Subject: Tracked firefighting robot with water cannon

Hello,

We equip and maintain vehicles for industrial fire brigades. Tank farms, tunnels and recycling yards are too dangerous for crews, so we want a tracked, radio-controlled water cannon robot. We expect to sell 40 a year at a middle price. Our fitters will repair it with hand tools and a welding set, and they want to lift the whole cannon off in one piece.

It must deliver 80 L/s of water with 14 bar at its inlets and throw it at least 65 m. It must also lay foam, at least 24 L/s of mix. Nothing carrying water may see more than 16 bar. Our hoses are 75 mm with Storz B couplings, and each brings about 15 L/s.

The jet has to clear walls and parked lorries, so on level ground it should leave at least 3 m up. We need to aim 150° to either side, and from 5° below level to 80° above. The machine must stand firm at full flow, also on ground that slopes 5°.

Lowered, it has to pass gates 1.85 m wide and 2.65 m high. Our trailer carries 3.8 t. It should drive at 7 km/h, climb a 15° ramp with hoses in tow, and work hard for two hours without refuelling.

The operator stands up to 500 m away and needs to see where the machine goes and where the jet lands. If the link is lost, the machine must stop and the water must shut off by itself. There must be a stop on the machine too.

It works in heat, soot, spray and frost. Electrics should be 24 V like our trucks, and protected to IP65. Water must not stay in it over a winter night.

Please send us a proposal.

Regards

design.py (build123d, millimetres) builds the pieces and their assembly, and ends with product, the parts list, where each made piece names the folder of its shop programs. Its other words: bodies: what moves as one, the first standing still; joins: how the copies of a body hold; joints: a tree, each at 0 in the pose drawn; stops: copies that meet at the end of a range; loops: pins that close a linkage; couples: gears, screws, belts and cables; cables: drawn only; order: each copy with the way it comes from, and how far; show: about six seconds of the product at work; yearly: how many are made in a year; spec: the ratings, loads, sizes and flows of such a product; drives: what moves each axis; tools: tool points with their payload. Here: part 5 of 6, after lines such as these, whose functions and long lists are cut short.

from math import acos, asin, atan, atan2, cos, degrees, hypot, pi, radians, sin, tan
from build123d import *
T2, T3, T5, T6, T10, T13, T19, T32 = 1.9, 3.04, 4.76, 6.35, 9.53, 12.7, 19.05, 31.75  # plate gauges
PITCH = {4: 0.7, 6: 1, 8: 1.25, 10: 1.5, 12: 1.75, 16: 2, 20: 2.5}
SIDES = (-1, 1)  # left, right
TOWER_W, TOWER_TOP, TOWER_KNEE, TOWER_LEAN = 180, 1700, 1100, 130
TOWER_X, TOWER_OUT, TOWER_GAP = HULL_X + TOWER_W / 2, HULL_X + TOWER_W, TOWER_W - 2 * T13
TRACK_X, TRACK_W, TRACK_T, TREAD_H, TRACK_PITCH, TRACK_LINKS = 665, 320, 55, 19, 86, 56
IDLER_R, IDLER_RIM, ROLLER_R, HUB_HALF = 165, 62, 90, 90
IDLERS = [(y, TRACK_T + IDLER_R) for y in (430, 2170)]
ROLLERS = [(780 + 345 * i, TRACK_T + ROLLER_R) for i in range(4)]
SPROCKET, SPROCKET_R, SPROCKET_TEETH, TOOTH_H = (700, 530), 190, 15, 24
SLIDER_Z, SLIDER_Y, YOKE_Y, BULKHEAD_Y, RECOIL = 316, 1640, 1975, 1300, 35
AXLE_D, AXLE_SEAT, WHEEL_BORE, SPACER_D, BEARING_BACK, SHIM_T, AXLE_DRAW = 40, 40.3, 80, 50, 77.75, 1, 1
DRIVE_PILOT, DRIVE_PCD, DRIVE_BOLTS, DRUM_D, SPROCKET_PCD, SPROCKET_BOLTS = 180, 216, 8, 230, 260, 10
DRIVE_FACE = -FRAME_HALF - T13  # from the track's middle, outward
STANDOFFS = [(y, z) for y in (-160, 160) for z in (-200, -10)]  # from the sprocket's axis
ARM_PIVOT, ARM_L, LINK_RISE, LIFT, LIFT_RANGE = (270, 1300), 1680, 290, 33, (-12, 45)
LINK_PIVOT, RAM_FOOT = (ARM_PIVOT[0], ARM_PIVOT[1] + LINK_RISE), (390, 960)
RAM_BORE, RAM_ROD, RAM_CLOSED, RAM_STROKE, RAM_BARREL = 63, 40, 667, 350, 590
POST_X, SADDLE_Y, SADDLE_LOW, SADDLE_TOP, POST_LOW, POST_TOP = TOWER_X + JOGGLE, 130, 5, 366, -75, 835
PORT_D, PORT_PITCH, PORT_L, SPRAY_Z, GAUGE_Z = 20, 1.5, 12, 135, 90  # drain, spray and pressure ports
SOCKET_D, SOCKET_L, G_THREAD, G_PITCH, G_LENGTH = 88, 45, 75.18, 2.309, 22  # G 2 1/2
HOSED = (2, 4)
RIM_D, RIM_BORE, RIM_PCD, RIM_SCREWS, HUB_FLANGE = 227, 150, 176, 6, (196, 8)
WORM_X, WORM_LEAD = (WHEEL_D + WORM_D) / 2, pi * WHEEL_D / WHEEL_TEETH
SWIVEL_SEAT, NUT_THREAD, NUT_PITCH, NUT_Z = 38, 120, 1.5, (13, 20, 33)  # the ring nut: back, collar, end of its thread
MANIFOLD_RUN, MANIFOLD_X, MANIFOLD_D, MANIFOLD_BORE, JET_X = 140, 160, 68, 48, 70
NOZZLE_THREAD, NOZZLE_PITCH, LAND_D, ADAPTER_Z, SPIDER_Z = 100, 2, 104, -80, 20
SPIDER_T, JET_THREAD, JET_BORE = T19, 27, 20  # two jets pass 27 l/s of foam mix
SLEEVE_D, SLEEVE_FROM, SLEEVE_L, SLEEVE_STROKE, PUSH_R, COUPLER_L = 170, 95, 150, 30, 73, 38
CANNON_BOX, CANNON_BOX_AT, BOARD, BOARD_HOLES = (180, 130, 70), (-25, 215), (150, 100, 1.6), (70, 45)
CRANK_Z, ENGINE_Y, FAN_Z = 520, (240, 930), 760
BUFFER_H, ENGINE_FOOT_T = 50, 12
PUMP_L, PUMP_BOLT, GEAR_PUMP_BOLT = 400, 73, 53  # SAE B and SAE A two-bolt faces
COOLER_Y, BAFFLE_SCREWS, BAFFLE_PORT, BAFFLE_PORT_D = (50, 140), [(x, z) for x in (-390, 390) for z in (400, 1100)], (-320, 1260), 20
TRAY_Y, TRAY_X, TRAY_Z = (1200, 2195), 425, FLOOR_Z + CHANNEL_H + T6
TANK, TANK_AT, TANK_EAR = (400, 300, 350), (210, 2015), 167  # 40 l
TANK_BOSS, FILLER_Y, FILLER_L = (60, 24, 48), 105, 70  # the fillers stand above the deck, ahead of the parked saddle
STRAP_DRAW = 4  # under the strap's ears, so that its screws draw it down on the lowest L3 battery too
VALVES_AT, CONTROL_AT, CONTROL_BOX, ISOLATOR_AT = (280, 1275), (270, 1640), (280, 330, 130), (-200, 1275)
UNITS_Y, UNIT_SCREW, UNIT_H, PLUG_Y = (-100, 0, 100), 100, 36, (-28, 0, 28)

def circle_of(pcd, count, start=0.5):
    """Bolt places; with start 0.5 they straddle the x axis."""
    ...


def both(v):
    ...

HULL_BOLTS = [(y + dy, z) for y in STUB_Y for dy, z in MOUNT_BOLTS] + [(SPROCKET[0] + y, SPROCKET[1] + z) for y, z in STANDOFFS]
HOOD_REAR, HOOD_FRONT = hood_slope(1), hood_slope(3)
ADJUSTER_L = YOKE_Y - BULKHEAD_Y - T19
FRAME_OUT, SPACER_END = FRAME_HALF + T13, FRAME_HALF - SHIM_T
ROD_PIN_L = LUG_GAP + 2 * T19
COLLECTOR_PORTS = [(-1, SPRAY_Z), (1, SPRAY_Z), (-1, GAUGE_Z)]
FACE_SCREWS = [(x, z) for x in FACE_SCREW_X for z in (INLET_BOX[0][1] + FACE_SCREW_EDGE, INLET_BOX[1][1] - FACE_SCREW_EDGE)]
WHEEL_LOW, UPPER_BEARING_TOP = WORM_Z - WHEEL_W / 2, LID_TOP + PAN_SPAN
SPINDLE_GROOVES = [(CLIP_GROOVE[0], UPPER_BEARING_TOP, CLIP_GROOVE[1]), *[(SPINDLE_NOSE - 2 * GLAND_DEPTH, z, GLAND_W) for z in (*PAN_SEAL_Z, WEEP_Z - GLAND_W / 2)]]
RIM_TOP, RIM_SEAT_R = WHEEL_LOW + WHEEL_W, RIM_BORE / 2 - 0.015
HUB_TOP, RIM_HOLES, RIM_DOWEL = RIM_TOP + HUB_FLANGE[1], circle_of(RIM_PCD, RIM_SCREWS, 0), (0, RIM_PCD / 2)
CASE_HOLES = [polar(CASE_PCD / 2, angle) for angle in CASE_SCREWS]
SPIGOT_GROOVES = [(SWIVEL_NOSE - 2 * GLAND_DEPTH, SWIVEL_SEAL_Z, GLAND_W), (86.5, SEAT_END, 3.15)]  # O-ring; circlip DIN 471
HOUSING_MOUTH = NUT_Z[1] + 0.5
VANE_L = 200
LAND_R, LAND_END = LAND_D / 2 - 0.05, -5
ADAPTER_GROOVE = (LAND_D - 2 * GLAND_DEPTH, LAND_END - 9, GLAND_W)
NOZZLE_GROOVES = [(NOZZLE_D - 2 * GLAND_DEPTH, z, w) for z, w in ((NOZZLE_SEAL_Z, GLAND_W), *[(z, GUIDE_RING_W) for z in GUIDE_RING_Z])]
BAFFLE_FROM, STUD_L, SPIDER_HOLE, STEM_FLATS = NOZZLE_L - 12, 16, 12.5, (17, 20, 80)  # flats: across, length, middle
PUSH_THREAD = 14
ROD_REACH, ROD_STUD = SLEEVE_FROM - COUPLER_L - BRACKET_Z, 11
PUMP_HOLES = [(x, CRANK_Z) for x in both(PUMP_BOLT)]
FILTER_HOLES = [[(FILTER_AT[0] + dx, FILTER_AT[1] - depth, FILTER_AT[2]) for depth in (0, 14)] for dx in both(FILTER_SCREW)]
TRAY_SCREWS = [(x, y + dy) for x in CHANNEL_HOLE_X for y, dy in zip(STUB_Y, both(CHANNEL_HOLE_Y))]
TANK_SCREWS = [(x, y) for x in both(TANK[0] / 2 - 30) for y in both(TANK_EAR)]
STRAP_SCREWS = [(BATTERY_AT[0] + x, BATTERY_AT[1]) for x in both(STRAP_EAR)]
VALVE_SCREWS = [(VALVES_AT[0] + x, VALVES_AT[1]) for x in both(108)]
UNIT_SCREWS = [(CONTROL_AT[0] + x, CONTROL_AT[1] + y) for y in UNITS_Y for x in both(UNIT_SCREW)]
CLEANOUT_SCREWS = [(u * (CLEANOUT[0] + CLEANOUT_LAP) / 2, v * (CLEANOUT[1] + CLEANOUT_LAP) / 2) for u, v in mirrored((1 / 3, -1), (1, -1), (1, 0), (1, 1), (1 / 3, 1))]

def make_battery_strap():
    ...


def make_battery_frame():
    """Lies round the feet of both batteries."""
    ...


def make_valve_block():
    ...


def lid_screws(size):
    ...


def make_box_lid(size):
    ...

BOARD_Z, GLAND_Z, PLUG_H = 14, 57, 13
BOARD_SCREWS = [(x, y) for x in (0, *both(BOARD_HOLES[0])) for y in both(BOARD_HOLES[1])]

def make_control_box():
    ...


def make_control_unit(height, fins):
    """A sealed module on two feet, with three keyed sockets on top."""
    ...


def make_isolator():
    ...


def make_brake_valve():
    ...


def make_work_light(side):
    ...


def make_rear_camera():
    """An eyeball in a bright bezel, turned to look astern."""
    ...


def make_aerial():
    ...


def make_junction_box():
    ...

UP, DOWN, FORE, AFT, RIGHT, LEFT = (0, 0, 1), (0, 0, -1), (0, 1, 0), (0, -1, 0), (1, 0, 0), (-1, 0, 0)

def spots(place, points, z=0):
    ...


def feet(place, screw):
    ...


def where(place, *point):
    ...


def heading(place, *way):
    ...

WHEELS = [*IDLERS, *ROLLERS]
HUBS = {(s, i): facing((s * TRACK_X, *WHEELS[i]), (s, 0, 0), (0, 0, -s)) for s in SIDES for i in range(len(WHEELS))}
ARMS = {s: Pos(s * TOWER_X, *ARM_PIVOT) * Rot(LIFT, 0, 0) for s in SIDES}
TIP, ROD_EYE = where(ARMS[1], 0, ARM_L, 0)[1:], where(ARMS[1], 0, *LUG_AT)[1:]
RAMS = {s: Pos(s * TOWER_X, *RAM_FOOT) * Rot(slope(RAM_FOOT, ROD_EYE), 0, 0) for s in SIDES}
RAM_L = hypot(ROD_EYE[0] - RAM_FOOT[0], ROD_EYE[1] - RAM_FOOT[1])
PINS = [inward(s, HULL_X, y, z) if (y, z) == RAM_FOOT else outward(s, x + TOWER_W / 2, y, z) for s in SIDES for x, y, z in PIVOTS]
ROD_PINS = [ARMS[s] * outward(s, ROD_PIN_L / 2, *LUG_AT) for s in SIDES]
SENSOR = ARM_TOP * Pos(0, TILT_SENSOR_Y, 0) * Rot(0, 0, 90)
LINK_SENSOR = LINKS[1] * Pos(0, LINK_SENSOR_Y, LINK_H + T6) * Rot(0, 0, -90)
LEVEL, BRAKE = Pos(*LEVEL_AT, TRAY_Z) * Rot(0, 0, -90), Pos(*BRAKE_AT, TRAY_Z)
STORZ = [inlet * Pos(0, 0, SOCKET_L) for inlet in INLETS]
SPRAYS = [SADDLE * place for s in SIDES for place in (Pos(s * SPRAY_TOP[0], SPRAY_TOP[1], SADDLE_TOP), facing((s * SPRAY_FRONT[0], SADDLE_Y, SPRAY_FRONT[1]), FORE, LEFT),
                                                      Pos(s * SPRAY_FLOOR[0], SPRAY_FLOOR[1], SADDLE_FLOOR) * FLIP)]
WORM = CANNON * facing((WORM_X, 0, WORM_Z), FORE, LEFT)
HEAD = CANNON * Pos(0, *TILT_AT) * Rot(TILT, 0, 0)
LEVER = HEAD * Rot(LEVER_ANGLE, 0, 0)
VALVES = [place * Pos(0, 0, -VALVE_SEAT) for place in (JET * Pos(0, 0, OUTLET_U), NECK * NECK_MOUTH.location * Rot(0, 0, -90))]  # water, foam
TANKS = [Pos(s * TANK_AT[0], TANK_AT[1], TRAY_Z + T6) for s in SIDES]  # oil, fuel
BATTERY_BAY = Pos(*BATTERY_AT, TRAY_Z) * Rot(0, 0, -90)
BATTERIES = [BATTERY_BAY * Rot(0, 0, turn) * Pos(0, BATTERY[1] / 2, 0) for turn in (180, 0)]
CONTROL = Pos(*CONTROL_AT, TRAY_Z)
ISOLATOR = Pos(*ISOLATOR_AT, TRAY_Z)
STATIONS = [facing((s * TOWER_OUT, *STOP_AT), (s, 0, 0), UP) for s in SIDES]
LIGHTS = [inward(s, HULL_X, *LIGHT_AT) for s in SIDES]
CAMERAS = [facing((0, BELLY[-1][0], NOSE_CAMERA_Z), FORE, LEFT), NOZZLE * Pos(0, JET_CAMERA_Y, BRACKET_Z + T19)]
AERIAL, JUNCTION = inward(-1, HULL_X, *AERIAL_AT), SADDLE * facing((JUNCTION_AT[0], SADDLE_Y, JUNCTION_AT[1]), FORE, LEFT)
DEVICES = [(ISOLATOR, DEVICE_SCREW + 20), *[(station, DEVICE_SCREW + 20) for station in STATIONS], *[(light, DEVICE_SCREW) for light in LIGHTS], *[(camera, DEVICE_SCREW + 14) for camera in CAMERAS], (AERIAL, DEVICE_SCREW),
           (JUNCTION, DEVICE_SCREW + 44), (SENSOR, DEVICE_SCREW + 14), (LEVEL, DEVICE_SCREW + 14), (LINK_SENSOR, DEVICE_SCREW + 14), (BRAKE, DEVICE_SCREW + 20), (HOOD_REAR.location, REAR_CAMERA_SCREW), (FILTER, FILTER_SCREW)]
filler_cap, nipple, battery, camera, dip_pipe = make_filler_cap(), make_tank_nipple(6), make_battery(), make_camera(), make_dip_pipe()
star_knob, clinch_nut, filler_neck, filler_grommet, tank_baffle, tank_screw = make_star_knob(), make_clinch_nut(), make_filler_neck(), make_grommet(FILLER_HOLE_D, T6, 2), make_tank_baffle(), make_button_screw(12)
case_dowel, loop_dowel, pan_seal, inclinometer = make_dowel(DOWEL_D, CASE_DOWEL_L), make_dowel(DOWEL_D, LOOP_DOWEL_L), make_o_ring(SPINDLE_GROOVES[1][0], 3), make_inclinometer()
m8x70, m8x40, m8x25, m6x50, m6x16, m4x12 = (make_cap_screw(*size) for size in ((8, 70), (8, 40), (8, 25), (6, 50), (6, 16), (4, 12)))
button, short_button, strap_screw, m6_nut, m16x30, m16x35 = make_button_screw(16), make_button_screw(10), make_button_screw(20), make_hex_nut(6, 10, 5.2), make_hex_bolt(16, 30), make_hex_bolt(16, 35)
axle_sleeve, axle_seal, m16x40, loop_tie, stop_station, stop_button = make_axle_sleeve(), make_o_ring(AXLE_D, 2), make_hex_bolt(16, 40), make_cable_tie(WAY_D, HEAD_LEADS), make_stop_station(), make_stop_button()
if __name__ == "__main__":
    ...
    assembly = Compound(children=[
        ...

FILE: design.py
        *[place * tank_screw for tank in TANKS for place in spots(tank, TANK_SCREWS)],  # Tank screw
        *[place * battery for place in BATTERIES],  # Battery
        BATTERY_BAY * make_battery_frame(),  # Battery frame-1
        BATTERY_BAY * make_battery_strap(),  # Battery strap-1
        *[Pos(x, y, TRAY_Z + T6 + STRAP_DRAW + T3) * strap_screw for x, y in STRAP_SCREWS],  # Strap screw
        Pos(*VALVES_AT, TRAY_Z) * make_valve_block(),  # Valve block-1
        *[Pos(x, y, TRAY_Z + 6) * button for x, y in VALVE_SCREWS],  # Valve block screw
        CONTROL * make_control_box(),  # Control box-1
        CONTROL * Pos(0, 0, CONTROL_BOX[2]) * make_box_lid(CONTROL_BOX),  # Control lid-1
        CONTROL * Pos(0, UNITS_Y[0], 4) * make_control_unit(UNIT_H, 6),  # Vehicle controller-1
        CONTROL * Pos(0, UNITS_Y[1], 4) * make_control_unit(UNIT_H, 0),  # Fuse and relay module-1
        CONTROL * Pos(0, UNITS_Y[2], 4) * make_control_unit(UNIT_H, 3),  # Radio receiver-1
        *[Pos(x, y, TRAY_Z + 9) * m6x16 for x, y in UNIT_SCREWS],  # Unit screw
        ISOLATOR * make_isolator(),  # Isolator-1
        BRAKE * make_brake_valve(),  # Brake valve-1
        *[place * stop_station for place in STATIONS],  # Stop station
        *[place * stop_button for place in STATIONS],  # Stop button
        LIGHTS[0] * make_work_light(-1),  # Left work light-1
        LIGHTS[1] * make_work_light(1),  # Right work light-1
        *[place * camera for place in CAMERAS],  # Camera
        HOOD_REAR.location * make_rear_camera(),  # Rear camera-1
        AERIAL * make_aerial(),  # Aerial-1
        JUNCTION * make_junction_box(),  # Junction box-1
        *[place * inclinometer for place in (SENSOR, LEVEL, LINK_SENSOR)],  # Inclinometer
        *[screw * m6x16 for place, span in DEVICES for screw in feet(place, span)],  # Device screw
    ])


# ======== Pieces
RED, DARK, WHITE, GREY, STAINLESS, ZINC, BLACK = "#d8201c paint", "#303338 paint", "#ecebe6 paint", "#6d7276 paint", "stainless steel", "zinc steel", "black plastic"
S235, S355, SS304, CRMO, CAST_ALU, ALU, SHEET_ALU = "mild steel S235", "structural steel S355", "stainless steel 304", "alloy steel 42CrMo4", "aluminium A356", "aluminium 6061-T6", "aluminium 5052-H32"


def made(material, finish, *names, **more):
    return {name: {"folder": name.lower().replace(" ", "_"), "material": material, "finish": finish, **more} for name in names}


def bought(name, what, material, finish, grams, *threads):
    return {name: {"bought": what, "material": material, "finish": finish, "grams": grams, **({"threads": list(threads)} if threads else {})}}


def standard(what, *names, finish=ZINC):
    return {name: {"bought": what, "finish": finish} for name in names}


def thread(male, d, a, b, pitch=None):
    return {"male": male, "d": d, "pitch": pitch or PITCH[d], "from": list(a), "to": list(b)}


def on_axis(male, d, z0, z1, pitch=None):
    return thread(male, d, (0, 0, z0), (0, 0, z1), pitch)


def bearing(name, what, grams, steel="bearing steel 100Cr6"):
    return {**bought(f"{name} inner", what, steel, "ground steel", round(0.35 * grams)), **bought(f"{name} outer", what, steel, "ground steel", round(0.65 * grams))}


def box_threads(size):
    return [thread(False, 4, (x, y, size[2]), (x, y, size[2] - 14)) for x, y in lid_screws(size)]


DIESEL = "diesel power pack, 4 cylinders, water-cooled, 50 kW at 2600 rpm, 24 V starter and 60 A alternator, fuel filter with water separator, SAE B pump drive"
FINAL_DRIVE = "hydraulic travel motor 34 cm3 with planetary gearbox 25:1, spring-applied brake with its own release port, and speed pickup, 3300 N m at 280 bar"
LIFT_RAM = "hydraulic cylinder 63/40 x 350 with load-holding valve, 40 mm pins, 180 bar"
TENSIONER = "track adjuster, grease cylinder with 40 of take-up left, recoil spring preloaded to 45 kN"  # full torque astern puts 32 kN on the idler
PAN_DRIVE = "parallel-shaft gear motor 24 V 130 W, 100 rpm, 9 N m, with multi-turn absolute encoder (SSI on RS-422, 10 to 30 V) on a socket of its own, IP67"
TILT_DRIVE = "electric ball-screw linear actuator 24 V 280 W, 8000 N, 14 mm/s, stroke 200, with mechanical load-holding brake, feedback and end switches, IP67"
SLEEVE_DRIVE = "electric linear actuator 24 V 20 W, 1000 N, 6 mm/s, stroke 30, self-locking, with end switches, IP67"

BUTTERFLY = "wafer butterfly valve DN80, 16 bar, centred on its 124 body, bonded EPDM seat, with fail-safe quarter-turn actuator 24 V 20 W, 30 N m, whose capacitor shuts it in 6 s without power"
HINGE, QUARTER_TURN = "weld-on lift-off hinge, barrel 20, 120 long", "flush quarter-turn latch 76 x 144 with detent and adjustable cam"
HUB_SEAL = "shaft seal 50 x 80 x 10, NBR, with dust lip"
GREASE_NIPPLE, CABLE_TIE = "grease nipple M6, DIN 71412 A, stainless", "ball-lock cable tie 4.6 x 520, stainless, coated"
TAPER, STOP_STATION = "single-row tapered roller bearing 30208, cup and cone", "emergency stop station, 40 mm head, twist release, 2 NC, IP67"
STORZ_PAIR, STORZ_CAPPED = (f"Storz B fixed coupling, 2 1/2 inch BSP male, with non-return flap and {mate}, 16 bar" for mate in ("hose half", "blind cap"))
BIG_BOX, SMALL_BOX = "die-cast enclosure 330 x 280 x 134 with cable glands, IP67", "die-cast enclosure 180 x 130 x 74 with cable glands, IP67"
PORT_THREAD, TANK_THREAD = on_axis(True, PORT_D, 0, -PORT_L, PORT_PITCH), on_axis(True, TANK_BOSS[2], 0, -16, 2)

PIECES = {
    **made(S355, RED, "Hull side", "Tower plate", "Pin collar", "Tow eye"),
    **made(S235, RED, "Belly", "Cross channel", "Tower back", "Tower fender", "Rear skid", "Skid end", "Hose guide", "Latch strike", "Door", "Louvre blade", "Hood", "Hood side", "Hood cheek"),
    **made(S235, RED, "Hood grille", "Deck ledge"),
    **made(S235, DARK, "Deck", "Equipment tray", "Tank base", "Tank shell", "Tank front", "Tank back", "Battery frame", "Battery strap", "Cooler baffle"),
    **made(S355, DARK, "Frame plate", "Frame web", "Frame bulkhead", "Motor plate", "Cross stub", "Stub plate", "Yoke slider", "Yoke bridge", "Yoke cheek", "Tank boss"),
    **made(S355, DARK, "Frame tie", "Motor standoff", "Filler neck", "Pan stop"),
    **made(S355, DARK, "Arm side", "Arm chord", "Ram lug", "Pivot boss", "Saddle top", "Saddle back", "Saddle front", "Saddle floor", "Post inner", "Post outer", "Post web"),
    **made(S235, DARK, "Link side", "Link chord", "Harness guide"),
    "Post collar": {"folder": "pin_collar", "material": S355, "finish": DARK},
    **made("ductile iron", DARK, "Idler"),
    **made(CRMO, DARK, "Roller"),
    **made("wear steel 450 HB", DARK, "Sprocket"),
    **made(CRMO, "blackened steel", "Axle"),
    **made(CRMO, "chrome", "Pivot pin", "Rod pin"),
    **made(S235, ZINC, "Pin keeper"),
    **made(S355, ZINC, "Axle washer"),
    **made(S235, "steel", "Dip pipe", "Tank baffle"),
    **made(SS304, STAINLESS, "Axle spacer", "Cannon pad", "Collector", "Collector cap", "Feed pipe", "Threaded socket", "Inlet header", "Header cap", "Header floor", "Riser pipe", "Foot flange", "Pan spindle", "Pan spacer", "Nozzle spider"),
    **made(SS304, STAINLESS, "Baffle stem", threads=[on_axis(True, 12, SPIDER_Z - STUD_L, SPIDER_Z + 3), on_axis(True, 12, BAFFLE_FROM, BAFFLE_FROM + STUD_L)]),
    **made(SS304, STAINLESS, "Nozzle baffle", threads=[on_axis(False, 12, BAFFLE_FROM, BAFFLE_FROM + STUD_L + 4)]),
    **made(SS304, "#1c1d1f paint", "Exhaust pipe"),
    **made(SS304, WHITE, "Inlet plate", "Left inlet cover", "Right inlet cover", "Inlet face", "Inlet bar"),
    **made(S355, "blackened steel", "Wheel hub"),
    **made(CRMO, "blackened steel", "Worm"),
    **made(CAST_ALU, RED, "Pedestal", "Lower tee", "Loop", "Upper tee", "Foam neck", "Foam manifold"),
    **made(ALU, RED, "Gear case", "Case lid", "Worm cap"),
    **made(ALU, RED, "Swivel housing", threads=[on_axis(False, NUT_THREAD, HOUSING_MOUTH, SWIVEL_SEAT, NUT_PITCH)]),
    **made(ALU, RED, "Swivel spigot"),
    **made(ALU, RED, "Swivel nut", threads=[on_axis(True, NUT_THREAD, *NUT_Z[1:], NUT_PITCH)]),
    **made(ALU, RED, "Tilt lever", "Manifold end"),
    **made(ALU, "aluminium", "Outlet flange", "Outlet tube", "Sleeve bracket"),
    **made(ALU, "#39443f anodised", "Nozzle body", threads=[on_axis(False, NOZZLE_THREAD, LAND_END + 3, SPIDER_Z + 2, NOZZLE_PITCH)]),
    **made(ALU, "#1c1d1f anodised", "Pattern sleeve"),
    **made(SHEET_ALU, "aluminium", "Stream vane"),
    **made(SHEET_ALU, GREY, "Foam barrel"),
    **made(SHEET_ALU, DARK, "Barrel stay", "Barrel vane", "Deck hatch"),
    "Driver board": {"folder": "driver_board", "material": "FR4", "finish": "green"},
    **made(ALU, "aluminium", "Nozzle adapter", threads=[on_axis(True, NOZZLE_THREAD, LAND_END + 3, SPIDER_Z, NOZZLE_PITCH)]),
    **made(S355, "blackened steel", "Axle sleeve"),
    **made(S355, DARK, "Track slide"),
    **made(S235, DARK, "Adjuster cover", "Tank ring", "Tank cover", "Port pad"),
    **made(S235, RED, "Guide gusset"),
    **made("rubber NBR", "black rubber", "Tank gasket"),

    **bought("Track", f"rubber track {TRACK_W} x {TRACK_PITCH} x {TRACK_LINKS}, steel cord, flame-retardant", "rubber NR", "black rubber", 161500),
    **bought("Travel motor", FINAL_DRIVE, "ductile iron", DARK, 27000, *[thread(False, 12, (x, y, DRIVE_FACE), (x, y, DRIVE_FACE + 18)) for x, y in circle_of(DRIVE_PCD, DRIVE_BOLTS)]),
    **bought("Travel drum", FINAL_DRIVE, "ductile iron", DARK, 31000, *[thread(False, 12, (x, y, -T32 / 2), (x, y, -T32 / 2 - 20)) for x, y in circle_of(SPROCKET_PCD, SPROCKET_BOLTS)]),
    **bought("Adjuster cylinder", TENSIONER, "spring steel", "#2c4a78 paint", 21000, on_axis(True, 20, 0, -45)),
    **bought("Adjuster rod", TENSIONER, "steel C45", "chrome", 2200, on_axis(True, 20, ADJUSTER_L, ADJUSTER_L + 18)),
    **bought("Idler bearing cup", TAPER, "bearing steel 100Cr6", "ground steel", 139),
    **bought("Idler bearing cone", TAPER, "bearing steel 100Cr6", "ground steel", 281),
    **bought("Idler seal", HUB_SEAL, "rubber NBR", "black rubber", 45),
    **bought("Roller seal", HUB_SEAL, "rubber NBR", "black rubber", 45),
    **bought("Axle shim", "shim ring 40 x 50 x 1, steel, DIN 988", "spring steel", "steel", 5.5),
    **bearing("Roller bearing", "ball bearing 6208-2RS, 40 x 80 x 18", 370),
    **bought("Case seal", "shaft seal 125 x 150 x 12, NBR, with dust lip", "rubber NBR", "black rubber", 100),
    **bought("Grease nipple", GREASE_NIPPLE, SS304, STAINLESS, 3, on_axis(True, 6, 0, -5.5)),
    **bought("Idler nipple", GREASE_NIPPLE, SS304, STAINLESS, 3, on_axis(True, 6, 0, -5.5)),
    **bought("Worm wheel", "throated worm wheel rim, CuSn12, module 3, 72 teeth, for a one-start right-hand worm of 42, bore 150 H7, 28 wide", "phosphor bronze", "bronze", 4800,
             *[thread(False, 8, (x, y, RIM_TOP), (x, y, WHEEL_LOW)) for x, y in RIM_HOLES]),
    **bought("Guide ring", "guide ring 115 x 120 x 9.5, glass-filled PTFE, scarf cut", "PTFE", "white plastic", 19),
    **bought("Loop tie", CABLE_TIE, SS304, STAINLESS, 7),
    **bought("Tee tie", CABLE_TIE, SS304, STAINLESS, 7),
    **bought("Tube tie", CABLE_TIE, SS304, STAINLESS, 7),
    **bearing("Pan bearing", "stainless ball bearing 6922-2RS, 110 x 150 x 20", 900, "stainless steel 420"),
    **bearing("Worm bearing", "stainless ball bearing 6205-2RS, 25 x 52 x 15", 130, "stainless steel 420"),
    **bearing("Tilt bearing", "stainless thin-section four-point contact ball bearing, sealed, 90 x 116 x 13, 35 kN static thrust", 290, "stainless steel 420"),
    **bought("Pivot bush", "wrapped composite bush 40 x 44 x 40", "mild steel strip with sintered bronze and PTFE lining", "tin-plated steel", 79),
    **bought("Ram barrel", LIFT_RAM, S355, "#1c1d1f paint", 11500),
    **bought("Ram rod", LIFT_RAM, "steel C45", "chrome", 7500),
    **bought("Hinge foot", HINGE, S235, RED, 178),
    **bought("Hinge top", HINGE, S235, RED, 105),
    **bought("Latch cup", QUARTER_TURN, "zinc", BLACK, 330),
    **bought("Latch handle", QUARTER_TURN, "zinc", BLACK, 120),
    **bought("Door buffer", "self-adhesive EPDM foam strip 20 x 8", "foam", "black rubber", 10),
    **bought("Hull grommet", "open grommet for a 130 hole in 12.7 plate", "rubber EPDM", "black rubber", 40),
    **bought("Post grommet", "open grommet for a 70 hole in 12.7 plate", "rubber EPDM", "black rubber", 20),
    **bought("Saddle grommet", "open grommet for a 32 hole in 9.5 plate", "rubber EPDM", "black rubber", 7),
    **bought("Filler grommet", "open grommet, bore 58, for a 68 hole in 6.35 plate", "rubber NBR", "black rubber", 15),
    **bought("Isolator grommet", "open grommet, bore 39, for a 48 hole in 6.35 plate", "rubber EPDM", "black rubber", 10),
    **bought("Baffle grommet", "open grommet for a 20 hole in 3 plate", "rubber EPDM", "black rubber", 3),
    **bought("Star knob", "star knob 32, M6x14 stud, DIN 6336, stainless", SS304, STAINLESS, 60, on_axis(True, 6, 0, -14)),
    **bought("P-clip", "rubber-lined cable clamp 17, DIN 3016, stainless", SS304, STAINLESS, 15),
    **bought("Tail lamp", "round LED lamp 115 mm, 24 V 3 W, IP67", "PC", "#a8321a plastic", 190),
    **bought("Weld elbow", "butt-weld elbow 90 deg, 76.1 x 4, R 95, EN 10253", SS304, STAINLESS, 1070),
    **bought("Line fitting", "swivel end fitting, 2 1/2 inch BSP male, of a braided stainless hose DN65, 25 bar", SS304, STAINLESS, 1500, on_axis(True, G_THREAD, 0, -G_LENGTH, G_PITCH)),
    **bought("Storz coupling", STORZ_PAIR, ALU, "aluminium", 1400, on_axis(True, G_THREAD, 0, -G_LENGTH, G_PITCH)),
    **bought("Capped coupling", STORZ_CAPPED, ALU, "aluminium", 1230, on_axis(True, G_THREAD, 0, -G_LENGTH, G_PITCH)),
    **bought("Hose end", "end of a fire hose B 75 with crimp sleeve", "PVC", "#e0b040 plastic", 350),
    **bought("Drain valve", "automatic drain valve M20 x 1.5, 16 bar, open below 0.3 bar", "stainless steel 316", STAINLESS, 105, PORT_THREAD),
    **bought("Relief valve", "in-line water relief valve, 2 1/2 inch BSP male, opens at 15 bar, passes 30 l/s at 16, with a 4 mm drain bore through its poppet", ALU, DARK, 1200, on_axis(True, G_THREAD, 0, -G_LENGTH, G_PITCH)),
    **bought("Spray distributor", "distributor M20 x 1.5 with strainer and three outlets DN6, 16 bar", "stainless steel 316", STAINLESS, 300, PORT_THREAD),
    **bought("Spray nozzle", "wide-angle spray nozzle M20 x 1.5 with hose tail, 6 l/min at 10 bar", "stainless steel 316", STAINLESS, 105, PORT_THREAD),
    **bought("Pressure transmitter", "pressure transmitter 0 to 25 bar, M20 x 1.5, 24 V, CAN, IP69", "stainless steel 316", STAINLESS, 150, PORT_THREAD),
    **bought("Wheel key", "parallel key A 14 x 9 x 40, DIN 6885, stainless", "stainless steel 316", STAINLESS, 36),
    **bought("Circlip", "external circlip 110 x 4, DIN 471, stainless", "stainless spring steel 301", STAINLESS, 82),
    **bought("Swivel circlip", "external circlip 90 x 3, DIN 471, stainless", "stainless spring steel 301", STAINLESS, 47),
    **bought("Pan motor", PAN_DRIVE, "aluminium A380", "#d9dadb paint", 4600),
    **bought("Pan motor output", PAN_DRIVE, "steel C45", "steel", 140),
    **bought("Tilt actuator", TILT_DRIVE, ALU, "#26272a paint", 6000),
    **bought("Tilt rod", TILT_DRIVE, "steel C45", "chrome", 520),
    **bought("Sleeve actuator", SLEEVE_DRIVE, SS304, STAINLESS, 620, on_axis(True, 20, 0, T19, 1.5)),
    **bought("Sleeve rod", SLEEVE_DRIVE, SS304, STAINLESS, 130, on_axis(True, 8, ROD_REACH, ROD_REACH + ROD_STUD)),
    **bought("Rod coupler", "self-aligning rod coupler M8 with swivel stud", SS304, STAINLESS, 65, on_axis(False, 8, 0, PUSH_THREAD), on_axis(True, 8, COUPLER_L, COUPLER_L + ROD_STUD)),
    **bought("Clevis pin", "grooved clevis pin 12 x 47, hardened", "stainless steel 420", STAINLESS, 50),
    **bought("Valve body", BUTTERFLY, "aluminium A380", RED, 2300),
    **bought("Valve disc", BUTTERFLY, "stainless steel 316", STAINLESS, 290),
    **bought("Foam jet", "full-cone spray nozzle M27 x 2, bore 20", "stainless steel 316", STAINLESS, 130, on_axis(True, JET_THREAD, MANIFOLD_D / 2 - 14, MANIFOLD_D / 2, 2)),
    **bought("Driver box", SMALL_BOX, "aluminium A380", "#8a1a1c paint", 850, *box_threads(CANNON_BOX), *[thread(False, 4, (x, y, BOARD_Z), (x, y, BOARD_Z - 13)) for x, y in BOARD_SCREWS]),
    **bought("Driver lid", SMALL_BOX, "aluminium A380", "#8a1a1c paint", 250),
    **bought("Engine", DIESEL, "cast iron", "#4a5a6a paint", 245000, *[thread(False, 12, (x, ENGINE_Y[1], z), (x, ENGINE_Y[1] - 24, z)) for x, z in PUMP_HOLES], *[thread(False, 6, *ends) for ends in FILTER_HOLES]),
    **bought("Engine fan", DIESEL, "PA6-GF30", BLACK, 1400),
    **bought("Muffler", DIESEL, SS304, STAINLESS, 14000),
    **bought("Air cleaner", DIESEL, "PP", BLACK, 2800),
    **bought("Expansion tank", DIESEL, "PP", "white plastic", 900),
    **bought("Alternator", DIESEL, "aluminium A380", "aluminium", 6000),
    **bought("Starter", DIESEL, S235, "#1c1d1f paint", 5500),
    **bought("Engine mount", "engine mount 75 x 50 M12, stud and tapped hole, rubber bonded to steel", S235, "black rubber", 490, on_axis(True, 12, 0, -12), on_axis(False, 12, BUFFER_H, BUFFER_H - 14)),
    **bought("Tandem pump", "tandem axial piston pump 2 x 35 cm3, closed loop, with charge pump and filter, 24 V proportional control, 280 bar, SAE B", "cast iron", "#1c1d1f paint", 58000,
             *[thread(False, 10, (0, PUMP_L, z), (0, PUMP_L - 16, z)) for z in both(GEAR_PUMP_BOLT)]),
    **bought("Gear pump", "gear pump 14 cm3, 180 bar, SAE A, with suction tee DN38", ALU, "aluminium", 3900),
    **bought("Cooler", "radiator and oil cooler 800 x 890, with shroud", ALU, "#17181a paint", 38000, *[thread(False, 6, (x, COOLER_Y[1], z), (x, COOLER_Y[1] - 16, z)) for x, z in BAFFLE_SCREWS]),
    **bought("Filler cap", "filler cap M48 x 2 with shielded breather", ALU, "aluminium", 220, TANK_THREAD),
    **bought("Drain plug", "magnetic screw plug M20 x 1.5 with captive seal, hexagon socket 10", S235, ZINC, 40, PORT_THREAD),
    **bought("Level probe", "capacitive level probe for diesel and oil, M20 x 1.5, 350 long, flat head, 24 V, CAN, IP67", SS304, STAINLESS, 260, PORT_THREAD),
    **bought("Suction strainer", "flat suction strainer 100 x 30, 150 micron, 90 l/min, with clamp collar for a 42.4 pipe", SS304, STAINLESS, 190),
    **bought("Return filter", "spin-on hydraulic return filter, 10 micron, 80 l/min, with bypass and clogging indicator", ALU, "#1c1d1f paint", 1500),
    **bought("Suction nipple", "hose nipple M48 x 2, bore 36", S235, ZINC, 300, TANK_THREAD),
    **bought("Return nipple", "hose nipple M48 x 2, bore 18", S235, ZINC, 440, TANK_THREAD),
    **bought("Tank nipple", "hose nipple M48 x 2, bore 6", S235, ZINC, 480, TANK_THREAD),
    **bought("Battery", "starter battery 12 V 74 Ah, lead-acid, L3", "PP", BLACK, 18000),
    **bought("Valve block", "proportional valve block 40 l/min with relief valve, 24 V 1.2 A coils", "steel C45", ZINC, 14000),
    **bought("Brake valve", "hydraulic 3/2 solenoid valve 24 V 0.8 A in a ported body, vented when off", ALU, "aluminium", 950),
    **bought("Control box", BIG_BOX, "aluminium A380", "#b9bcbe paint", 4200, *box_threads(CONTROL_BOX)),
    **bought("Control lid", BIG_BOX, "aluminium A380", "#b9bcbe paint", 1000),
    **bought("Vehicle controller", "two-channel mobile safety controller 24 V, CAN, 12 proportional outputs of 3 A", "aluminium A380", "aluminium", 900),
    **bought("Fuse and relay module", "fuse and relay module 24 V 60 A with two-channel safety relay", "PA6-GF30", "#e0b020 plastic", 800),
    **bought("Radio receiver", "safety radio receiver with two stop contacts, and video transmitter, 24 V 12 W, 1000 m, CAN", "aluminium A380", BLACK, 850),
    **bought("Isolator", "battery isolator 24 V 250 A with 80 A fuse and extended key", "PA6-GF30", "red plastic", 900),
    **bought("Stop station", STOP_STATION, "PC", "yellow plastic", 160),
    **bought("Stop button", STOP_STATION, "PA6", "red plastic", 30),
    **bought("Left work light", "LED work light 24 V 18 W, left-hand foot, IP67", "aluminium A380", "#8a6a3a paint", 380),
    **bought("Right work light", "LED work light 24 V 18 W, right-hand foot, IP67", "aluminium A380", "#8a6a3a paint", 380),
    **bought("Camera", "camera 24 V 3 W, IP68", ALU, BLACK, 420),
    **bought("Rear camera", "wide-angle eyeball camera 24 V 3 W in a bezel, IP68", ALU, "aluminium", 240),
    **bought("Aerial", "whip aerial 600 mm on a side foot", SS304, BLACK, 300),
    **bought("Junction box", "die-cast junction box, 6 ways, 24 V 30 A, IP67", "aluminium A380", "aluminium", 560),
    **bought("Inclinometer", "inclinometer 24 V, CAN, IP69", ALU, "aluminium", 200),

    **standard("ISO4017 M16x40", "Axle bolt"),
    **standard("ISO4017 M16x35", "Foot bolt", finish=STAINLESS),
    **standard("ISO4017 M16x30", "Mount bolt"),
    **standard("ISO4017 M12x50", "Sprocket bolt"),
    **standard("ISO4017 M12x35", "Drive bolt", "Pump bolt"),
    **standard("ISO4017 M12x25", "Inlet bolt", "Engine bolt", "Cooler bolt"),
    **standard("ISO4017 M10x20", "Keeper bolt", "Gear pump bolt"),
    **standard("ISO4032 M20", "Adjuster nut"),
    **standard("ISO4032 M12", "Stem nut", finish=STAINLESS),
    **standard("ISO4032 M6", "Latch nut"),
    **standard("ISO7380 M6x10", "Hood screw"),
    **standard("ISO7380 M6x12", "Tank screw"),
    **standard("ISO7380 M6x12", "Adjuster cover screw", finish=STAINLESS),
    **standard("ISO7380 M6x10", "Face screw", finish=STAINLESS),
    **standard("CLINCH M6", "Hood nut"),
    **standard("ISO2338 16x45", "Pan stop pin", finish=STAINLESS),
    **standard("ISO2338 8x40", "Case dowel", finish=STAINLESS),
    **standard("ISO2338 8x24", "Loop dowel", "Rim dowel", finish=STAINLESS),
    **standard("ISO7380 M6x16", "Deck screw", "Tray screw", "Valve block screw", "Baffle screw", "Tank cover screw"),
    **standard("ISO7380 M6x20", "Strap screw"),
    **standard("ISO4762 M8x70", "Valve screw", finish=STAINLESS),
    **standard("ISO4762 M8x40", "Pedestal screw", finish=STAINLESS),
    **standard("ISO4762 M8x25", "Flange screw", "Rim screw", finish=STAINLESS),
    **standard("ISO4762 M6x50", "Motor screw", finish=STAINLESS),
    **standard("ISO4762 M6x16", "Latch screw", "Lamp screw", "Case screw", "Clip screw", "Driver box screw", "Unit screw", "Device screw", finish=STAINLESS),
    **standard("ISO4762 M4x12", "Board screw", "Lid screw", finish=STAINLESS),
    **standard("DIN6799 10", "E-clip", finish=STAINLESS),
    **{name: {"bought": f"ORING {d:g}x3", "material": "rubber EPDM", "finish": "black rubber"}
       for name, d in (("Flange seal", 94), ("Pan seal", SPINDLE_GROOVES[1][0]), ("Swivel seal", SPIGOT_GROOVES[0][0]), ("Sleeve seal", NOZZLE_GROOVES[0][0]), ("Adapter seal", ADAPTER_GROOVE[0]))},
    "Axle seal": {"bought": f"ORING {AXLE_D}x2", "material": "rubber NBR", "finish": "black rubber"},
}


# ======== Bodies, joins and the order of assembly
def share(name, k=0, count=1):
    """The k-th lot of so many copies of a piece."""
    return [f"{name}-{k * count + i + 1}" for i in range(count)]


def one(name, k=0):
    return f"{name}-{k + 1}"


def ones(*names, k=0):
    return [one(name, k) for name in names]


def put(copies, way, travel=150, **more):
    return {"put": copies if isinstance(copies, list) else [copies], "from": list(way), "travel": travel, **more}


def each(copies, way, travel):
    return [put(copy, way, travel) for copy in copies]


def along(copies, *path):
    return {"put": copies if isinstance(copies, list) else [copies], "path": [list(move) for move in path]}


def first(copy):
    return {"put": [copy]}


def group(name, *steps):
    return {"group": name, "steps": list(steps)}


def join(kind, copies, *onto):
    JOINS.extend([copy, other, kind] for copy in (copies if isinstance(copies, list) else [copies]) for other in onto)


def weld(copy, way, *onto, travel=150):
    """Puts a piece on and welds it to those named (MAG on steel, TIG on stainless and aluminium)."""
    join("weld", copy, *onto)
    return put(copy, way, travel)


def members(steps):
    """All copies that these steps put."""
    return [copy for step in steps for copy in (members(step["steps"]) if "group" in step else step["put"]) if copy[0] != "@"]


def back(way):
    return tuple(-v for v in way)


def hinge(name, on, moves, at, axis=RIGHT, span=None, **more):
    return {"name": name, "type": "hinge", "on": on, "moves": moves, "at": list(at), "axis": list(axis), **({"range": list(span)} if span else {}), **more}


def slide(name, on, moves, at, axis, span, **more):
    return {**hinge(name, on, moves, at, axis, span, **more), "type": "slide"}


def pinned(kind, number, lot, place):
    """A pin, the keeper that slides into its slot, and the keeper's two bolts."""
    out, beside = heading(place, 0, 0, 1), heading(place, 1, 0, 0)
    return [put(one(kind, number), out, TOWER_W + 5 if kind == "Pivot pin" else ROD_PIN_L + 5), put(one("Pin keeper", lot), beside, 70), put(share("Keeper bolt", lot, 2), out, 25)]


SIDE_NAMES = ("left", "right")
JOINS, JOINTS, COUPLES, LOOP_PINS, STOPS, BODIES = [], [], [], [], [], {"frame": ["Belly-1"]}
LIFT_SPAN = [angle - LIFT for angle in LIFT_RANGE]

# Collars, lugs and bosses are finished first, and welded in line on mandrels. The hubs and the pan's gear case are packed with grease.
# A wheel goes in on a short dummy shaft, which its axle pushes out. Its shims are picked to fill the frame, and the axle bolts get 200 N m; an idler's sleeve is faced to leave its bearings 0.05 of end play then.
# The tanks are descaled and flushed through their hand holes before the strainers go in. The outlet tube is anodised before the nozzle, which holds all the steel, is screwed on.
# Screws, ring nuts and the baffle go in with medium threadlocker; wet threads and the screws through the boxes' floors with thread sealant.
HULL = [first("Belly-1"), weld(share("Cross channel", 0, 2), UP, "Belly-1")]
for k, s in enumerate(SIDES):
    HULL.append(weld(one("Hull side", k), (s, 0, 0), "Belly-1", *share("Cross channel", 0, 2)))
HULL.append(weld(ones("Cross channel", k=2) + ones("Cross channel", k=3), UP, *share("Hull side", 0, 2), travel=500))
HULL.append(weld("Deck ledge-1", UP, "Belly-1"))
for k, s in enumerate(SIDES):
    out, side, plate, rings = (s, 0, 0), one("Hull side", k), one("Tower plate", k), share("Pin collar", k, 6)
    HULL += [weld(rings[::2], out, side), weld(one("Tower back", k), out, side), weld(one("Tower fender", k), out, side),
             group(f"tower plate {k + 1}", first(plate), weld(rings[1::2], back(out), plate), weld(one("Hose guide", k), out, plate), weld(one("Guide gusset", k), DOWN, plate, one("Hose guide", k))), put(f"@tower plate {k + 1}", out)]
    join("weld", plate, one("Tower back", k), one("Tower fender", k))
HULL += [weld("Rear skid-1", AFT, *share("Tower back", 0, 2)), weld(share("Skid end", 0, 2), AFT, "Rear skid-1"), weld(share("Tow eye", 0, 2), FORE, "Belly-1"),
         weld("Latch strike-1", AFT, "Tower back-2"), weld(share("Hinge foot", 0, 2), AFT, "Tower back-1")]
ORDER = [*HULL, *[put(one("Hull grommet", k), (-s, 0, 0), 25) for k, s in enumerate(SIDES)], put("Door buffer-1", AFT, 20)]
join("glue", "Door buffer-1", "Tower back-2")

for k, s in enumerate(SIDES):
    name, out, inn = SIDE_NAMES[k], (s, 0, 0), (-s, 0, 0)
    (inner, outer), (floor, roof), bridge = share("Frame plate", k, 2), share("Frame web", k, 2), one("Yoke bridge", k)
    unit = [first(inner), weld(floor, out, inner), weld(one("Frame bulkhead", k), out, inner, floor), weld(roof, out, inner, one("Frame bulkhead", k)), weld(one("Frame tie", k), out, inner),
            weld(outer, out, floor, roof, one("Frame tie", k)), weld(one("Motor plate", k), inn, inner), weld(share("Motor standoff", k, len(STANDOFFS)), inn, one("Motor plate", k)),
            weld(one("Track slide", k), UP, roof)]
    for stub, plate in zip(share("Cross stub", k, 2), share("Stub plate", k, 2)):
        unit += [weld(stub, inn, inner), weld(plate, inn, stub)]
    yoke = [first(bridge), weld(one("Yoke slider", k), AFT, bridge), weld(share("Yoke cheek", k, 2), FORE, bridge)]
    unit += [group(f"{name} yoke", *yoke, put(ones("Adjuster cylinder", "Adjuster rod", k=k), AFT, 400)), put(f"@{name} yoke", FORE, 750), put(one("Adjuster nut", k), AFT, 50),
             put(one("Adjuster cover", k), out, 20), put(share("Adjuster cover screw", k, 2), out, 20)]
    BODIES[f"{name} yoke"] = members(yoke) + [one("Adjuster rod", k)]
    JOINTS.append(slide(f"{name} tension", "frame", f"{name} yoke", (s * TRACK_X, YOKE_Y, SLIDER_Z), FORE, (-RECOIL, 0), holds_by=ones("Adjuster cylinder", "Adjuster rod", k=k)))
    STOPS += [{"joint": f"{name} tension", "at": -RECOIL, "between": [bridge, outer]}, {"joint": f"{name} tension", "at": 0, "between": [one("Idler", 2 * k + 1), one("Track", k)]}]
    for i, (y, z) in enumerate(WHEELS):
        n, is_idler = k * len(WHEELS) + i, i < len(IDLERS)
        lot = k * len(IDLERS) + i if is_idler else k * len(ROLLERS) + i - len(IDLERS)
        wheel, body = one("Idler" if is_idler else "Roller", lot), f"{name} " + (("rear idler", "front idler")[i] if is_idler else f"roller {i - 1}")
        outers, inners = (share(ring, lot, 2) for ring in (("Idler bearing cup", "Idler bearing cone") if is_idler else ("Roller bearing outer", "Roller bearing inner")))
        seals = share("Idler seal" if is_idler else "Roller seal", lot, 2)
        spacers, o_rings, shims, washers, bolts = (share(f"Axle {part}", n, 2) for part in ("spacer", "seal", "shim", "washer", "bolt"))
        sleeve, nipples = one("Axle sleeve", n), [one("Idler nipple", lot)] * is_idler
        steps = [first(wheel), *each(nipples, heading(HUBS[s, i], 1, 0, 0), 15), put([outers[0], inners[0]], inn, 40), put(sleeve, out, 2 * HUB_HALF), put([outers[1], inners[1]], out, 40)]
        for seal, spacer, o_ring, way in zip(seals, spacers, o_rings, (inn, out)):
            steps += [put(seal, way, 30), group(f"sealed {spacer}", first(spacer), put(o_ring, way, 12)), put(f"@sealed {spacer}", way, 30)]
        way_in = (AFT, FORE)[i] if is_idler else DOWN
        unit += [group(body, *steps), put(f"@{body}", way_in, 250), put(shims, way_in, 120), put(one("Axle", n), out, 2 * FRAME_OUT + 5),
                 *[put(copy, way, 45) for pair in (washers, bolts) for copy, way in zip(pair, (inn, out))]]
        join("press", outers + seals, wheel)
        BODIES[body] = [wheel, *outers, *seals, *nipples]
        if i == 1:
            BODIES[f"{name} yoke"] += [one("Axle", n), sleeve, *inners, *spacers, *o_rings, *shims, *washers, *bolts]
        JOINTS.append(hinge(body, f"{name} yoke" if i == 1 else "frame", body, (s * TRACK_X, y, z), LEFT))
        COUPLES.append({"follows": body, "drive": f"{name} track", "between": [one("Sprocket", k), wheel], "belt": one("Track", k)})
    unit += [put(ones("Travel motor", "Travel drum", k=k), out, 450), put(share("Drive bolt", k, DRIVE_BOLTS), inn, 40), put(one("Sprocket", k), out), put(share("Sprocket bolt", k, SPROCKET_BOLTS), out, 55),
             {"put": [one("Track", k)], "in_place": "wound"}]  # an endless band, levered over the idlers while the adjuster is slack
    BODIES[f"{name} sprocket"] = ones("Sprocket", "Travel drum", k=k) + share("Sprocket bolt", k, SPROCKET_BOLTS)
    JOINTS.append(hinge(f"{name} track", "frame", f"{name} sprocket", (s * TRACK_X, *SPROCKET), LEFT))
    ORDER += [group(f"{name} track unit", *unit), put(f"@{name} track unit", out, 300), put(share("Mount bolt", k, len(HULL_BOLTS)), inn, 45)]

for k, s in enumerate(SIDES):  # arms, links and cylinders
    name, out, inn, ahead = SIDE_NAMES[k], (s, 0, 0), (-s, 0, 0), heading(ARMS[s], 0, 1, 0)
    over = heading(ARMS[s], 0, 0, 1)
    ORDER += [put(ones("Ram barrel", "Ram rod", k=k), heading(RAMS[s], 0, 1, 0), 300), *pinned("Pivot pin", 5 * k + 2, 5 * k + 2, PINS[5 * k + 2])]
    for j, beam in enumerate(("Arm", "Link")):
        sides, (low, high), bosses = share(f"{beam} side", k, 2), share(f"{beam} chord", k, 2), share("Pivot boss", 2 * k + j, 2)
        steps = [first(low), weld(sides, over, low), weld(high, over, *sides), weld(bosses, out, *sides)]
        if beam == "Arm":
            steps.append(weld(share("Ram lug", k, 2), back(over), low))
            steps += [weld(share("Harness guide", 0, 2), over, high)] if s < 0 else []
        for boss, bushes in zip(bosses, (share("Pivot bush", 4 * k + 2 * j + tip, 2) for tip in (0, 1))):
            steps += [put(bush, way, 45) for bush, way in zip(bushes, (LEFT, RIGHT))]
            join("press", bushes, boss)
        body = f"{name} {beam.lower()}"
        BODIES[body] = members(steps)
        ORDER += [group(body, *steps), put(f"@{body}", ahead, 400), *pinned("Pivot pin", 5 * k + j, 5 * k + j, PINS[5 * k + j])]
    rod_pin = pinned("Rod pin", k, len(PINS) + k, ROD_PINS[k])
    ORDER += rod_pin
    BODIES[f"{name} arm"] += members(rod_pin)
    BODIES[f"{name} barrel"], BODIES[f"{name} ram"] = [one("Ram barrel", k)], [one("Ram rod", k)]
    JOINTS += [hinge("lift" if k == 0 else "right lift", "frame", f"{name} arm", (s * TOWER_X, *ARM_PIVOT), span=LIFT_SPAN), hinge(f"{name} link", "frame", f"{name} link", (s * TOWER_X, *LINK_PIVOT)),
               hinge(f"{name} barrel", "frame", f"{name} barrel", (s * TOWER_X, *RAM_FOOT)),
               slide(f"{name} ram", f"{name} barrel", f"{name} ram", (s * TOWER_X, *ROD_EYE), heading(RAMS[s], 0, 1, 0), (RAM_CLOSED - RAM_L, RAM_CLOSED + RAM_STROKE - RAM_L))]
    LOOP_PINS += [{"between": [f"{name} ram", f"{name} arm"], "at": [s * TOWER_X, *ROD_EYE], "axis": RIGHT}, {"between": [f"{name} link", "saddle"], "at": [s * POST_X, TIP[0], TIP[1] + LINK_RISE], "axis": RIGHT}]
JOINTS.append(hinge("level", "left arm", "saddle", (-POST_X, *TIP)))
LOOP_PINS.append({"between": ["right arm", "saddle"], "at": [POST_X, *TIP], "axis": RIGHT})

SADDLE_STEPS = [group("collector", first("Cannon pad-1"), weld("Collector-1", DOWN, "Cannon pad-1"), weld("Collector cap-1", DOWN, "Collector-1")), first("Saddle top-1"), put("@collector", UP, 260)]
join("weld", "Cannon pad-1", "Saddle top-1")
SADDLE_STEPS += [weld(one("Feed pipe", k), (s, 0, 0), "Collector-1") for k, s in enumerate(SIDES)]
SADDLE_STEPS += [weld("Saddle back-1", AFT, "Saddle top-1"), weld("Saddle front-1", FORE, "Saddle top-1"), weld("Saddle floor-1", DOWN, "Saddle back-1", "Saddle front-1")]
for k, s in enumerate(SIDES):
    out, inner, outer, rings = (s, 0, 0), one("Post inner", k), one("Post outer", k), share("Post collar", k, 4)
    SADDLE_STEPS += [weld(one("Weld elbow", k), out, one("Feed pipe", k)), weld(one("Threaded socket", 8 + k), AFT, one("Weld elbow", k)), weld(inner, DOWN, "Saddle back-1", "Saddle front-1", "Saddle floor-1"),
                     weld(rings[::2], out, inner), weld(one("Post web", k), out, inner), group(f"post {k + 1}", first(outer), weld(rings[1::2], back(out), outer)), put(f"@post {k + 1}", out)]
    join("weld", outer, one("Post web", k))
SADDLE_STEPS += [weld("Pan stop-1", UP, "Saddle top-1"), put("Post grommet-1", LEFT, 25), put("Saddle grommet-1", UP, 20), put("Drain valve-1", DOWN, 80),
                 *[along(copy, (s * 170, 0, 0), (0, 0, -200)) for copy, (s, _) in zip([*share("Spray distributor", 0, 2), "Pressure transmitter-1"], COLLECTOR_PORTS)],
                 *[put(one("Spray nozzle", i), heading(place, 0, 0, 1), 40) for i, place in enumerate(SPRAYS)]]
SADDLE_PINS = [step for k in (0, 1) for j in (3, 4) for step in pinned("Pivot pin", 5 * k + j, 5 * k + j, PINS[5 * k + j])]
ORDER += [group("saddle", *SADDLE_STEPS), put("@saddle", FORE, 350), *SADDLE_PINS]

POWER_PACK = ones("Engine", "Engine fan", "Muffler", "Air cleaner", "Expansion tank", "Alternator", "Starter")
ORDER += [along(share("Engine mount", 0, 4), (0, 0, 100), (0, -1000, 0)),
          group("power unit", {"put": POWER_PACK}, put("Tandem pump-1", FORE, 60), put(share("Pump bolt", 0, 2), FORE, 40), put("Gear pump-1", FORE, 20), put(share("Gear pump bolt", 0, 2), FORE, 25)),
          group("tray", first("Equipment tray-1"), weld("Battery frame-1", UP, "Equipment tray-1")), put("@tray", UP, 450),
          put(share("Tray screw", 0, len(TRAY_SCREWS)), UP, 20), along("@power unit", (0, 0, 50), (0, -1600, 0)),
          *[along(share("Engine bolt", k, 2), (0, 0, 40), (65 * s, 0, 0), (0, 0, 1400)) for k, s in enumerate(SIDES)],
          weld("Exhaust pipe-1", UP, "Muffler-1"), group("cooler", first("Cooler-1"), put("Cooler baffle-1", FORE, 60), put(share("Baffle screw", 0, len(BAFFLE_SCREWS)), FORE, 20), put("Baffle grommet-1", FORE, 15)),
          along("@cooler", (0, -30, 0), (0, 0, 70), (0, -300, 0)), put(share("Cooler bolt", 0, 4), UP, 30)]
for k in (0, 1):
    base, shell, rear, strainer = ones("Tank base", "Tank shell", "Tank back", "Suction strainer", k=k)
    drain_pad, probe_pad = share("Port pad", k, 2)
    join("weld", rear, base, shell)
    join("clamp", strainer, one("Dip pipe", 2 * k))
    ORDER += [group(f"tank back {k + 1}", first(rear), weld(share("Dip pipe", k, 2), FORE, rear)),
              group(f"tank {k + 1}", first(base), weld(drain_pad, DOWN, base), weld(one("Tank baffle", k), UP, base), weld(shell, UP, base, travel=TANK[2]), weld(one("Tank front", k), FORE, base, shell),
                    put(f"@tank back {k + 1}", AFT, 220), weld([*ones("Filler neck", "Tank ring", k=k), probe_pad], UP, shell), weld(share("Tank boss", k, 2), AFT, rear),
                    along(strainer, (0, 0, -13), (0, 75, 0), (0, 0, 296), (-85, -120, 0), (0, 0, 100)), put(one("Tank gasket", k), UP, 80), put(one("Tank cover", k), UP, 80),
                    put(share("Tank cover screw", k, len(CLEANOUT_SCREWS)), UP, 20), put(one("Drain plug", k), DOWN, 20), put(one("Level probe", k), UP, TANK[2] + 5),
                    put((ones("Suction nipple", "Return nipple"), share("Tank nipple", 0, 2))[k], AFT, 20))]
DEVICE_NAMES = ["Isolator-1", *share("Stop station", 0, 2), *ones("Left work light", "Right work light"), *share("Camera", 0, 2), *ones("Aerial", "Junction box"), *share("Inclinometer", 0, 3),
                *ones("Brake valve", "Rear camera", "Return filter")]
ON_TRAY = ["Isolator-1", "Inclinometer-2", "Brake valve-1"]
FITTED = {copy: [put(copy, heading(place, 0, 0, 1), 450 if copy in ON_TRAY else 60), *each(share("Device screw", i, 2), heading(place, 0, 0, 1), 450 if copy in ON_TRAY else 20)]
          for i, (copy, (place, _)) in enumerate(zip(DEVICE_NAMES, DEVICES))}
for k in (0, 1):
    FITTED[one("Stop station", k)][0]["put"].append(one("Stop button", k))
ORDER += FITTED.pop("Return filter-1")

ORDER += [*each(share("Battery", 0, 2), UP, 450), put("Battery strap-1", UP, 450), put(share("Strap screw", 0, 2), UP, 450), put("Valve block-1", UP, 450), put(share("Valve block screw", 0, 2), UP, 20),
          put("Control box-1", UP, 450), put(ones("Vehicle controller", "Fuse and relay module", "Radio receiver"), UP, 450), put(share("Unit screw", 0, 6), UP, 450), put("Control lid-1", UP, 300),
          put(share("Lid screw", 1, 4), UP, 300), *[step for copy in ON_TRAY for step in FITTED.pop(copy)], put("@tank 1", UP, 450), put("@tank 2", UP, 450), put(share("Tank screw", 0, 8), UP, 20)]

for k, s in enumerate(SIDES):  # inlet boxes
    out, header, plate, cover = (s, 0, 0), one("Inlet header", k), one("Inlet plate", k), one(f"{SIDE_NAMES[k].title()} inlet cover")
    ORDER += [group(f"inlet {k + 1}", first(header), weld(one("Header floor", k), DOWN, header), weld(one("Header cap", k), UP, header), weld(share("Threaded socket", k, 3), AFT, header), weld(one("Riser pipe", k), FORE, header),
                    weld(one("Threaded socket", 6 + k), UP, one("Riser pipe", k)), weld(one("Weld elbow", 2 + k), FORE, header), weld(one("Threaded socket", 10 + k), DOWN, one("Weld elbow", 2 + k)),
                    weld(plate, back(out), header), weld(cover, out, plate, travel=200), weld(share("Inlet bar", k, 2), AFT, cover, plate),
                    put(one("Inlet face", k), AFT), put(share("Face screw", k, len(FACE_SCREWS)), AFT, 30), put(one("Relief valve", k), DOWN, 120), put(one("Drain valve", k + 1), DOWN, 80)),
              put(f"@inlet {k + 1}", out), put(share("Inlet bolt", k, 4), out, 30)]
ORDER += [put(share("Capped coupling", 0, len(STORZ) - len(HOSED)), AFT, 30), put(share("Storz coupling", 0, len(HOSED)), AFT, 30), put(share("Hose end", 0, len(HOSED)), AFT, 80)]
for k in range(len(HOSED)):
    join("crimp", one("Hose end", k), one("Storz coupling", k))
ORDER += [put(share("Line fitting", 0, 2), UP, 30), put(share("Line fitting", 1, 2), AFT, 30)]

JET_AHEAD, FOAM_AHEAD = (heading(valve, 0, 0, 1) for valve in VALVES)
HEAD_UP = heading(HEAD, 0, 0, 1)
SPINDLE_STEPS = [first("Foot flange-1"), weld("Pan spindle-1", UP, "Foot flange-1"), put("Wheel key-1", RIGHT, 15)]
CASE_STEPS = [first("Gear case-1"), put("Case seal-1", UP, 80), put(share("Case dowel", 0, 2), UP, 25), put("Pan stop pin-1", DOWN, 25), put("Grease nipple-1", RIGHT, 10)]
PAN_RINGS = [ones("Pan bearing inner", "Pan bearing outer", k=k) for k in (0, 1)]
TURRET = [*SPINDLE_STEPS, group("gear case", *CASE_STEPS), put("@gear case", UP, 280),
          group("wheel", first("Worm wheel-1"), put("Wheel hub-1", UP, 60), put("Rim dowel-1", UP, 30), put(share("Rim screw", 0, RIM_SCREWS), UP, 30)), put("@wheel", UP, 240), put("Worm-1", FORE, 260, lead=WORM_LEAD, at=where(WORM, 0, 0, 0)),
          *[put(ones("Worm bearing inner", "Worm bearing outer", k=k), way, 70) for k, way in enumerate((AFT, FORE))], put("Worm cap-1", AFT, 30), put(share("Case screw", 0, 4), AFT, 20),
          put("Case lid-1", UP, 190), put(share("Case screw", 2, 2), UP, 20), put(PAN_RINGS[0], UP, 170), put("Pan spacer-1", UP), put(PAN_RINGS[1], UP), put("Circlip-1", UP, 70), *each(share("Pan seal", 0, 2), UP, 45),
          group("pedestal", first("Pedestal-1"), weld("Lower tee-1", UP, "Pedestal-1")), put("@pedestal", UP, 190), *each(share("Pedestal screw", 0, len(CASE_HOLES)), UP, 45), put("P-clip-1", LEFT, 40), put("Clip screw-1", UP, 20),
          put(ones("Pan motor", "Pan motor output"), FORE, 200), put(share("Motor screw", 0, 4), FORE, 55),
          put("Driver box-1", UP), put(share("Driver box screw", 0, 2), UP, 20), put("Driver board-1", UP, 80), put(share("Board screw", 0, len(BOARD_SCREWS)), UP, 15), put("Driver lid-1", UP, 30), put(share("Lid screw", 0, 4), UP, 15)]
join("press", share("Pan bearing inner", 0, 2), "Pan spindle-1")
join("press", share("Worm bearing inner", 0, 2), "Worm-1")
join("press", ["Case seal-1", "Pan stop pin-1", *share("Case dowel", 0, 2)], "Gear case-1")
join("press", share("Loop dowel", 0, 4), "Lower tee-1")
join("press", "Rim dowel-1", "Worm wheel-1")
join("snap", "Circlip-1", "Pan spindle-1")
BARREL_STEPS = [first("Foam manifold-1"), *[weld(one("Manifold end", k), (s, 0, 0), "Foam manifold-1") for k, s in enumerate(SIDES)], weld(share("Barrel stay", 0, 2), JET_AHEAD, "Foam manifold-1"),
                weld("Foam barrel-1", JET_AHEAD, *share("Barrel stay", 0, 2), travel=220), weld("Barrel vane-1", JET_AHEAD, "Foam barrel-1", travel=450), put(share("Foam jet", 0, 2), JET_AHEAD, 15)]
NOZZLE_STEPS = [first("Nozzle body-1"), put("Nozzle spider-1", back(JET_AHEAD), 70), group("baffle", first("Baffle stem-1"), put("Nozzle baffle-1", JET_AHEAD, 50)), put("@baffle", JET_AHEAD, 220),
                put("Stem nut-1", back(JET_AHEAD), 50), put("Guide ring-1", JET_AHEAD, 125), put("Sleeve seal-1", JET_AHEAD, 80), put("Guide ring-2", JET_AHEAD, 40)]
join("snap", share("Guide ring", 0, 2), "Nozzle body-1")  # split rings, sprung into their grooves
OUTLET_STEPS = [first("Outlet tube-1"), weld("Outlet flange-1", back(JET_AHEAD), "Outlet tube-1"), *[weld(vane, JET_AHEAD, "Outlet tube-1", travel=VANE_L + 10) for vane in share("Stream vane", 0, 2)],
                group("adapter", first("Nozzle adapter-1"), weld("Sleeve bracket-1", back(JET_AHEAD), "Nozzle adapter-1")), put("@adapter", JET_AHEAD), put("Adapter seal-1", JET_AHEAD, 40),
                group("nozzle", *NOZZLE_STEPS), put("@nozzle", JET_AHEAD, 60), put(ones("Sleeve actuator", "Sleeve rod"), back(JET_AHEAD), 160),
                put("Rod coupler-1", JET_AHEAD, 200), put("Pattern sleeve-1", JET_AHEAD), *FITTED.pop("Camera-2")]
join("weld", "Nozzle adapter-1", "Outlet tube-1")
HEAD_STEPS = [first("Upper tee-1"), weld("Foam neck-1", HEAD_UP, "Upper tee-1"), weld(share("Tilt lever", 0, 2), heading(LEVER, 0, 1, 0), "Upper tee-1")]
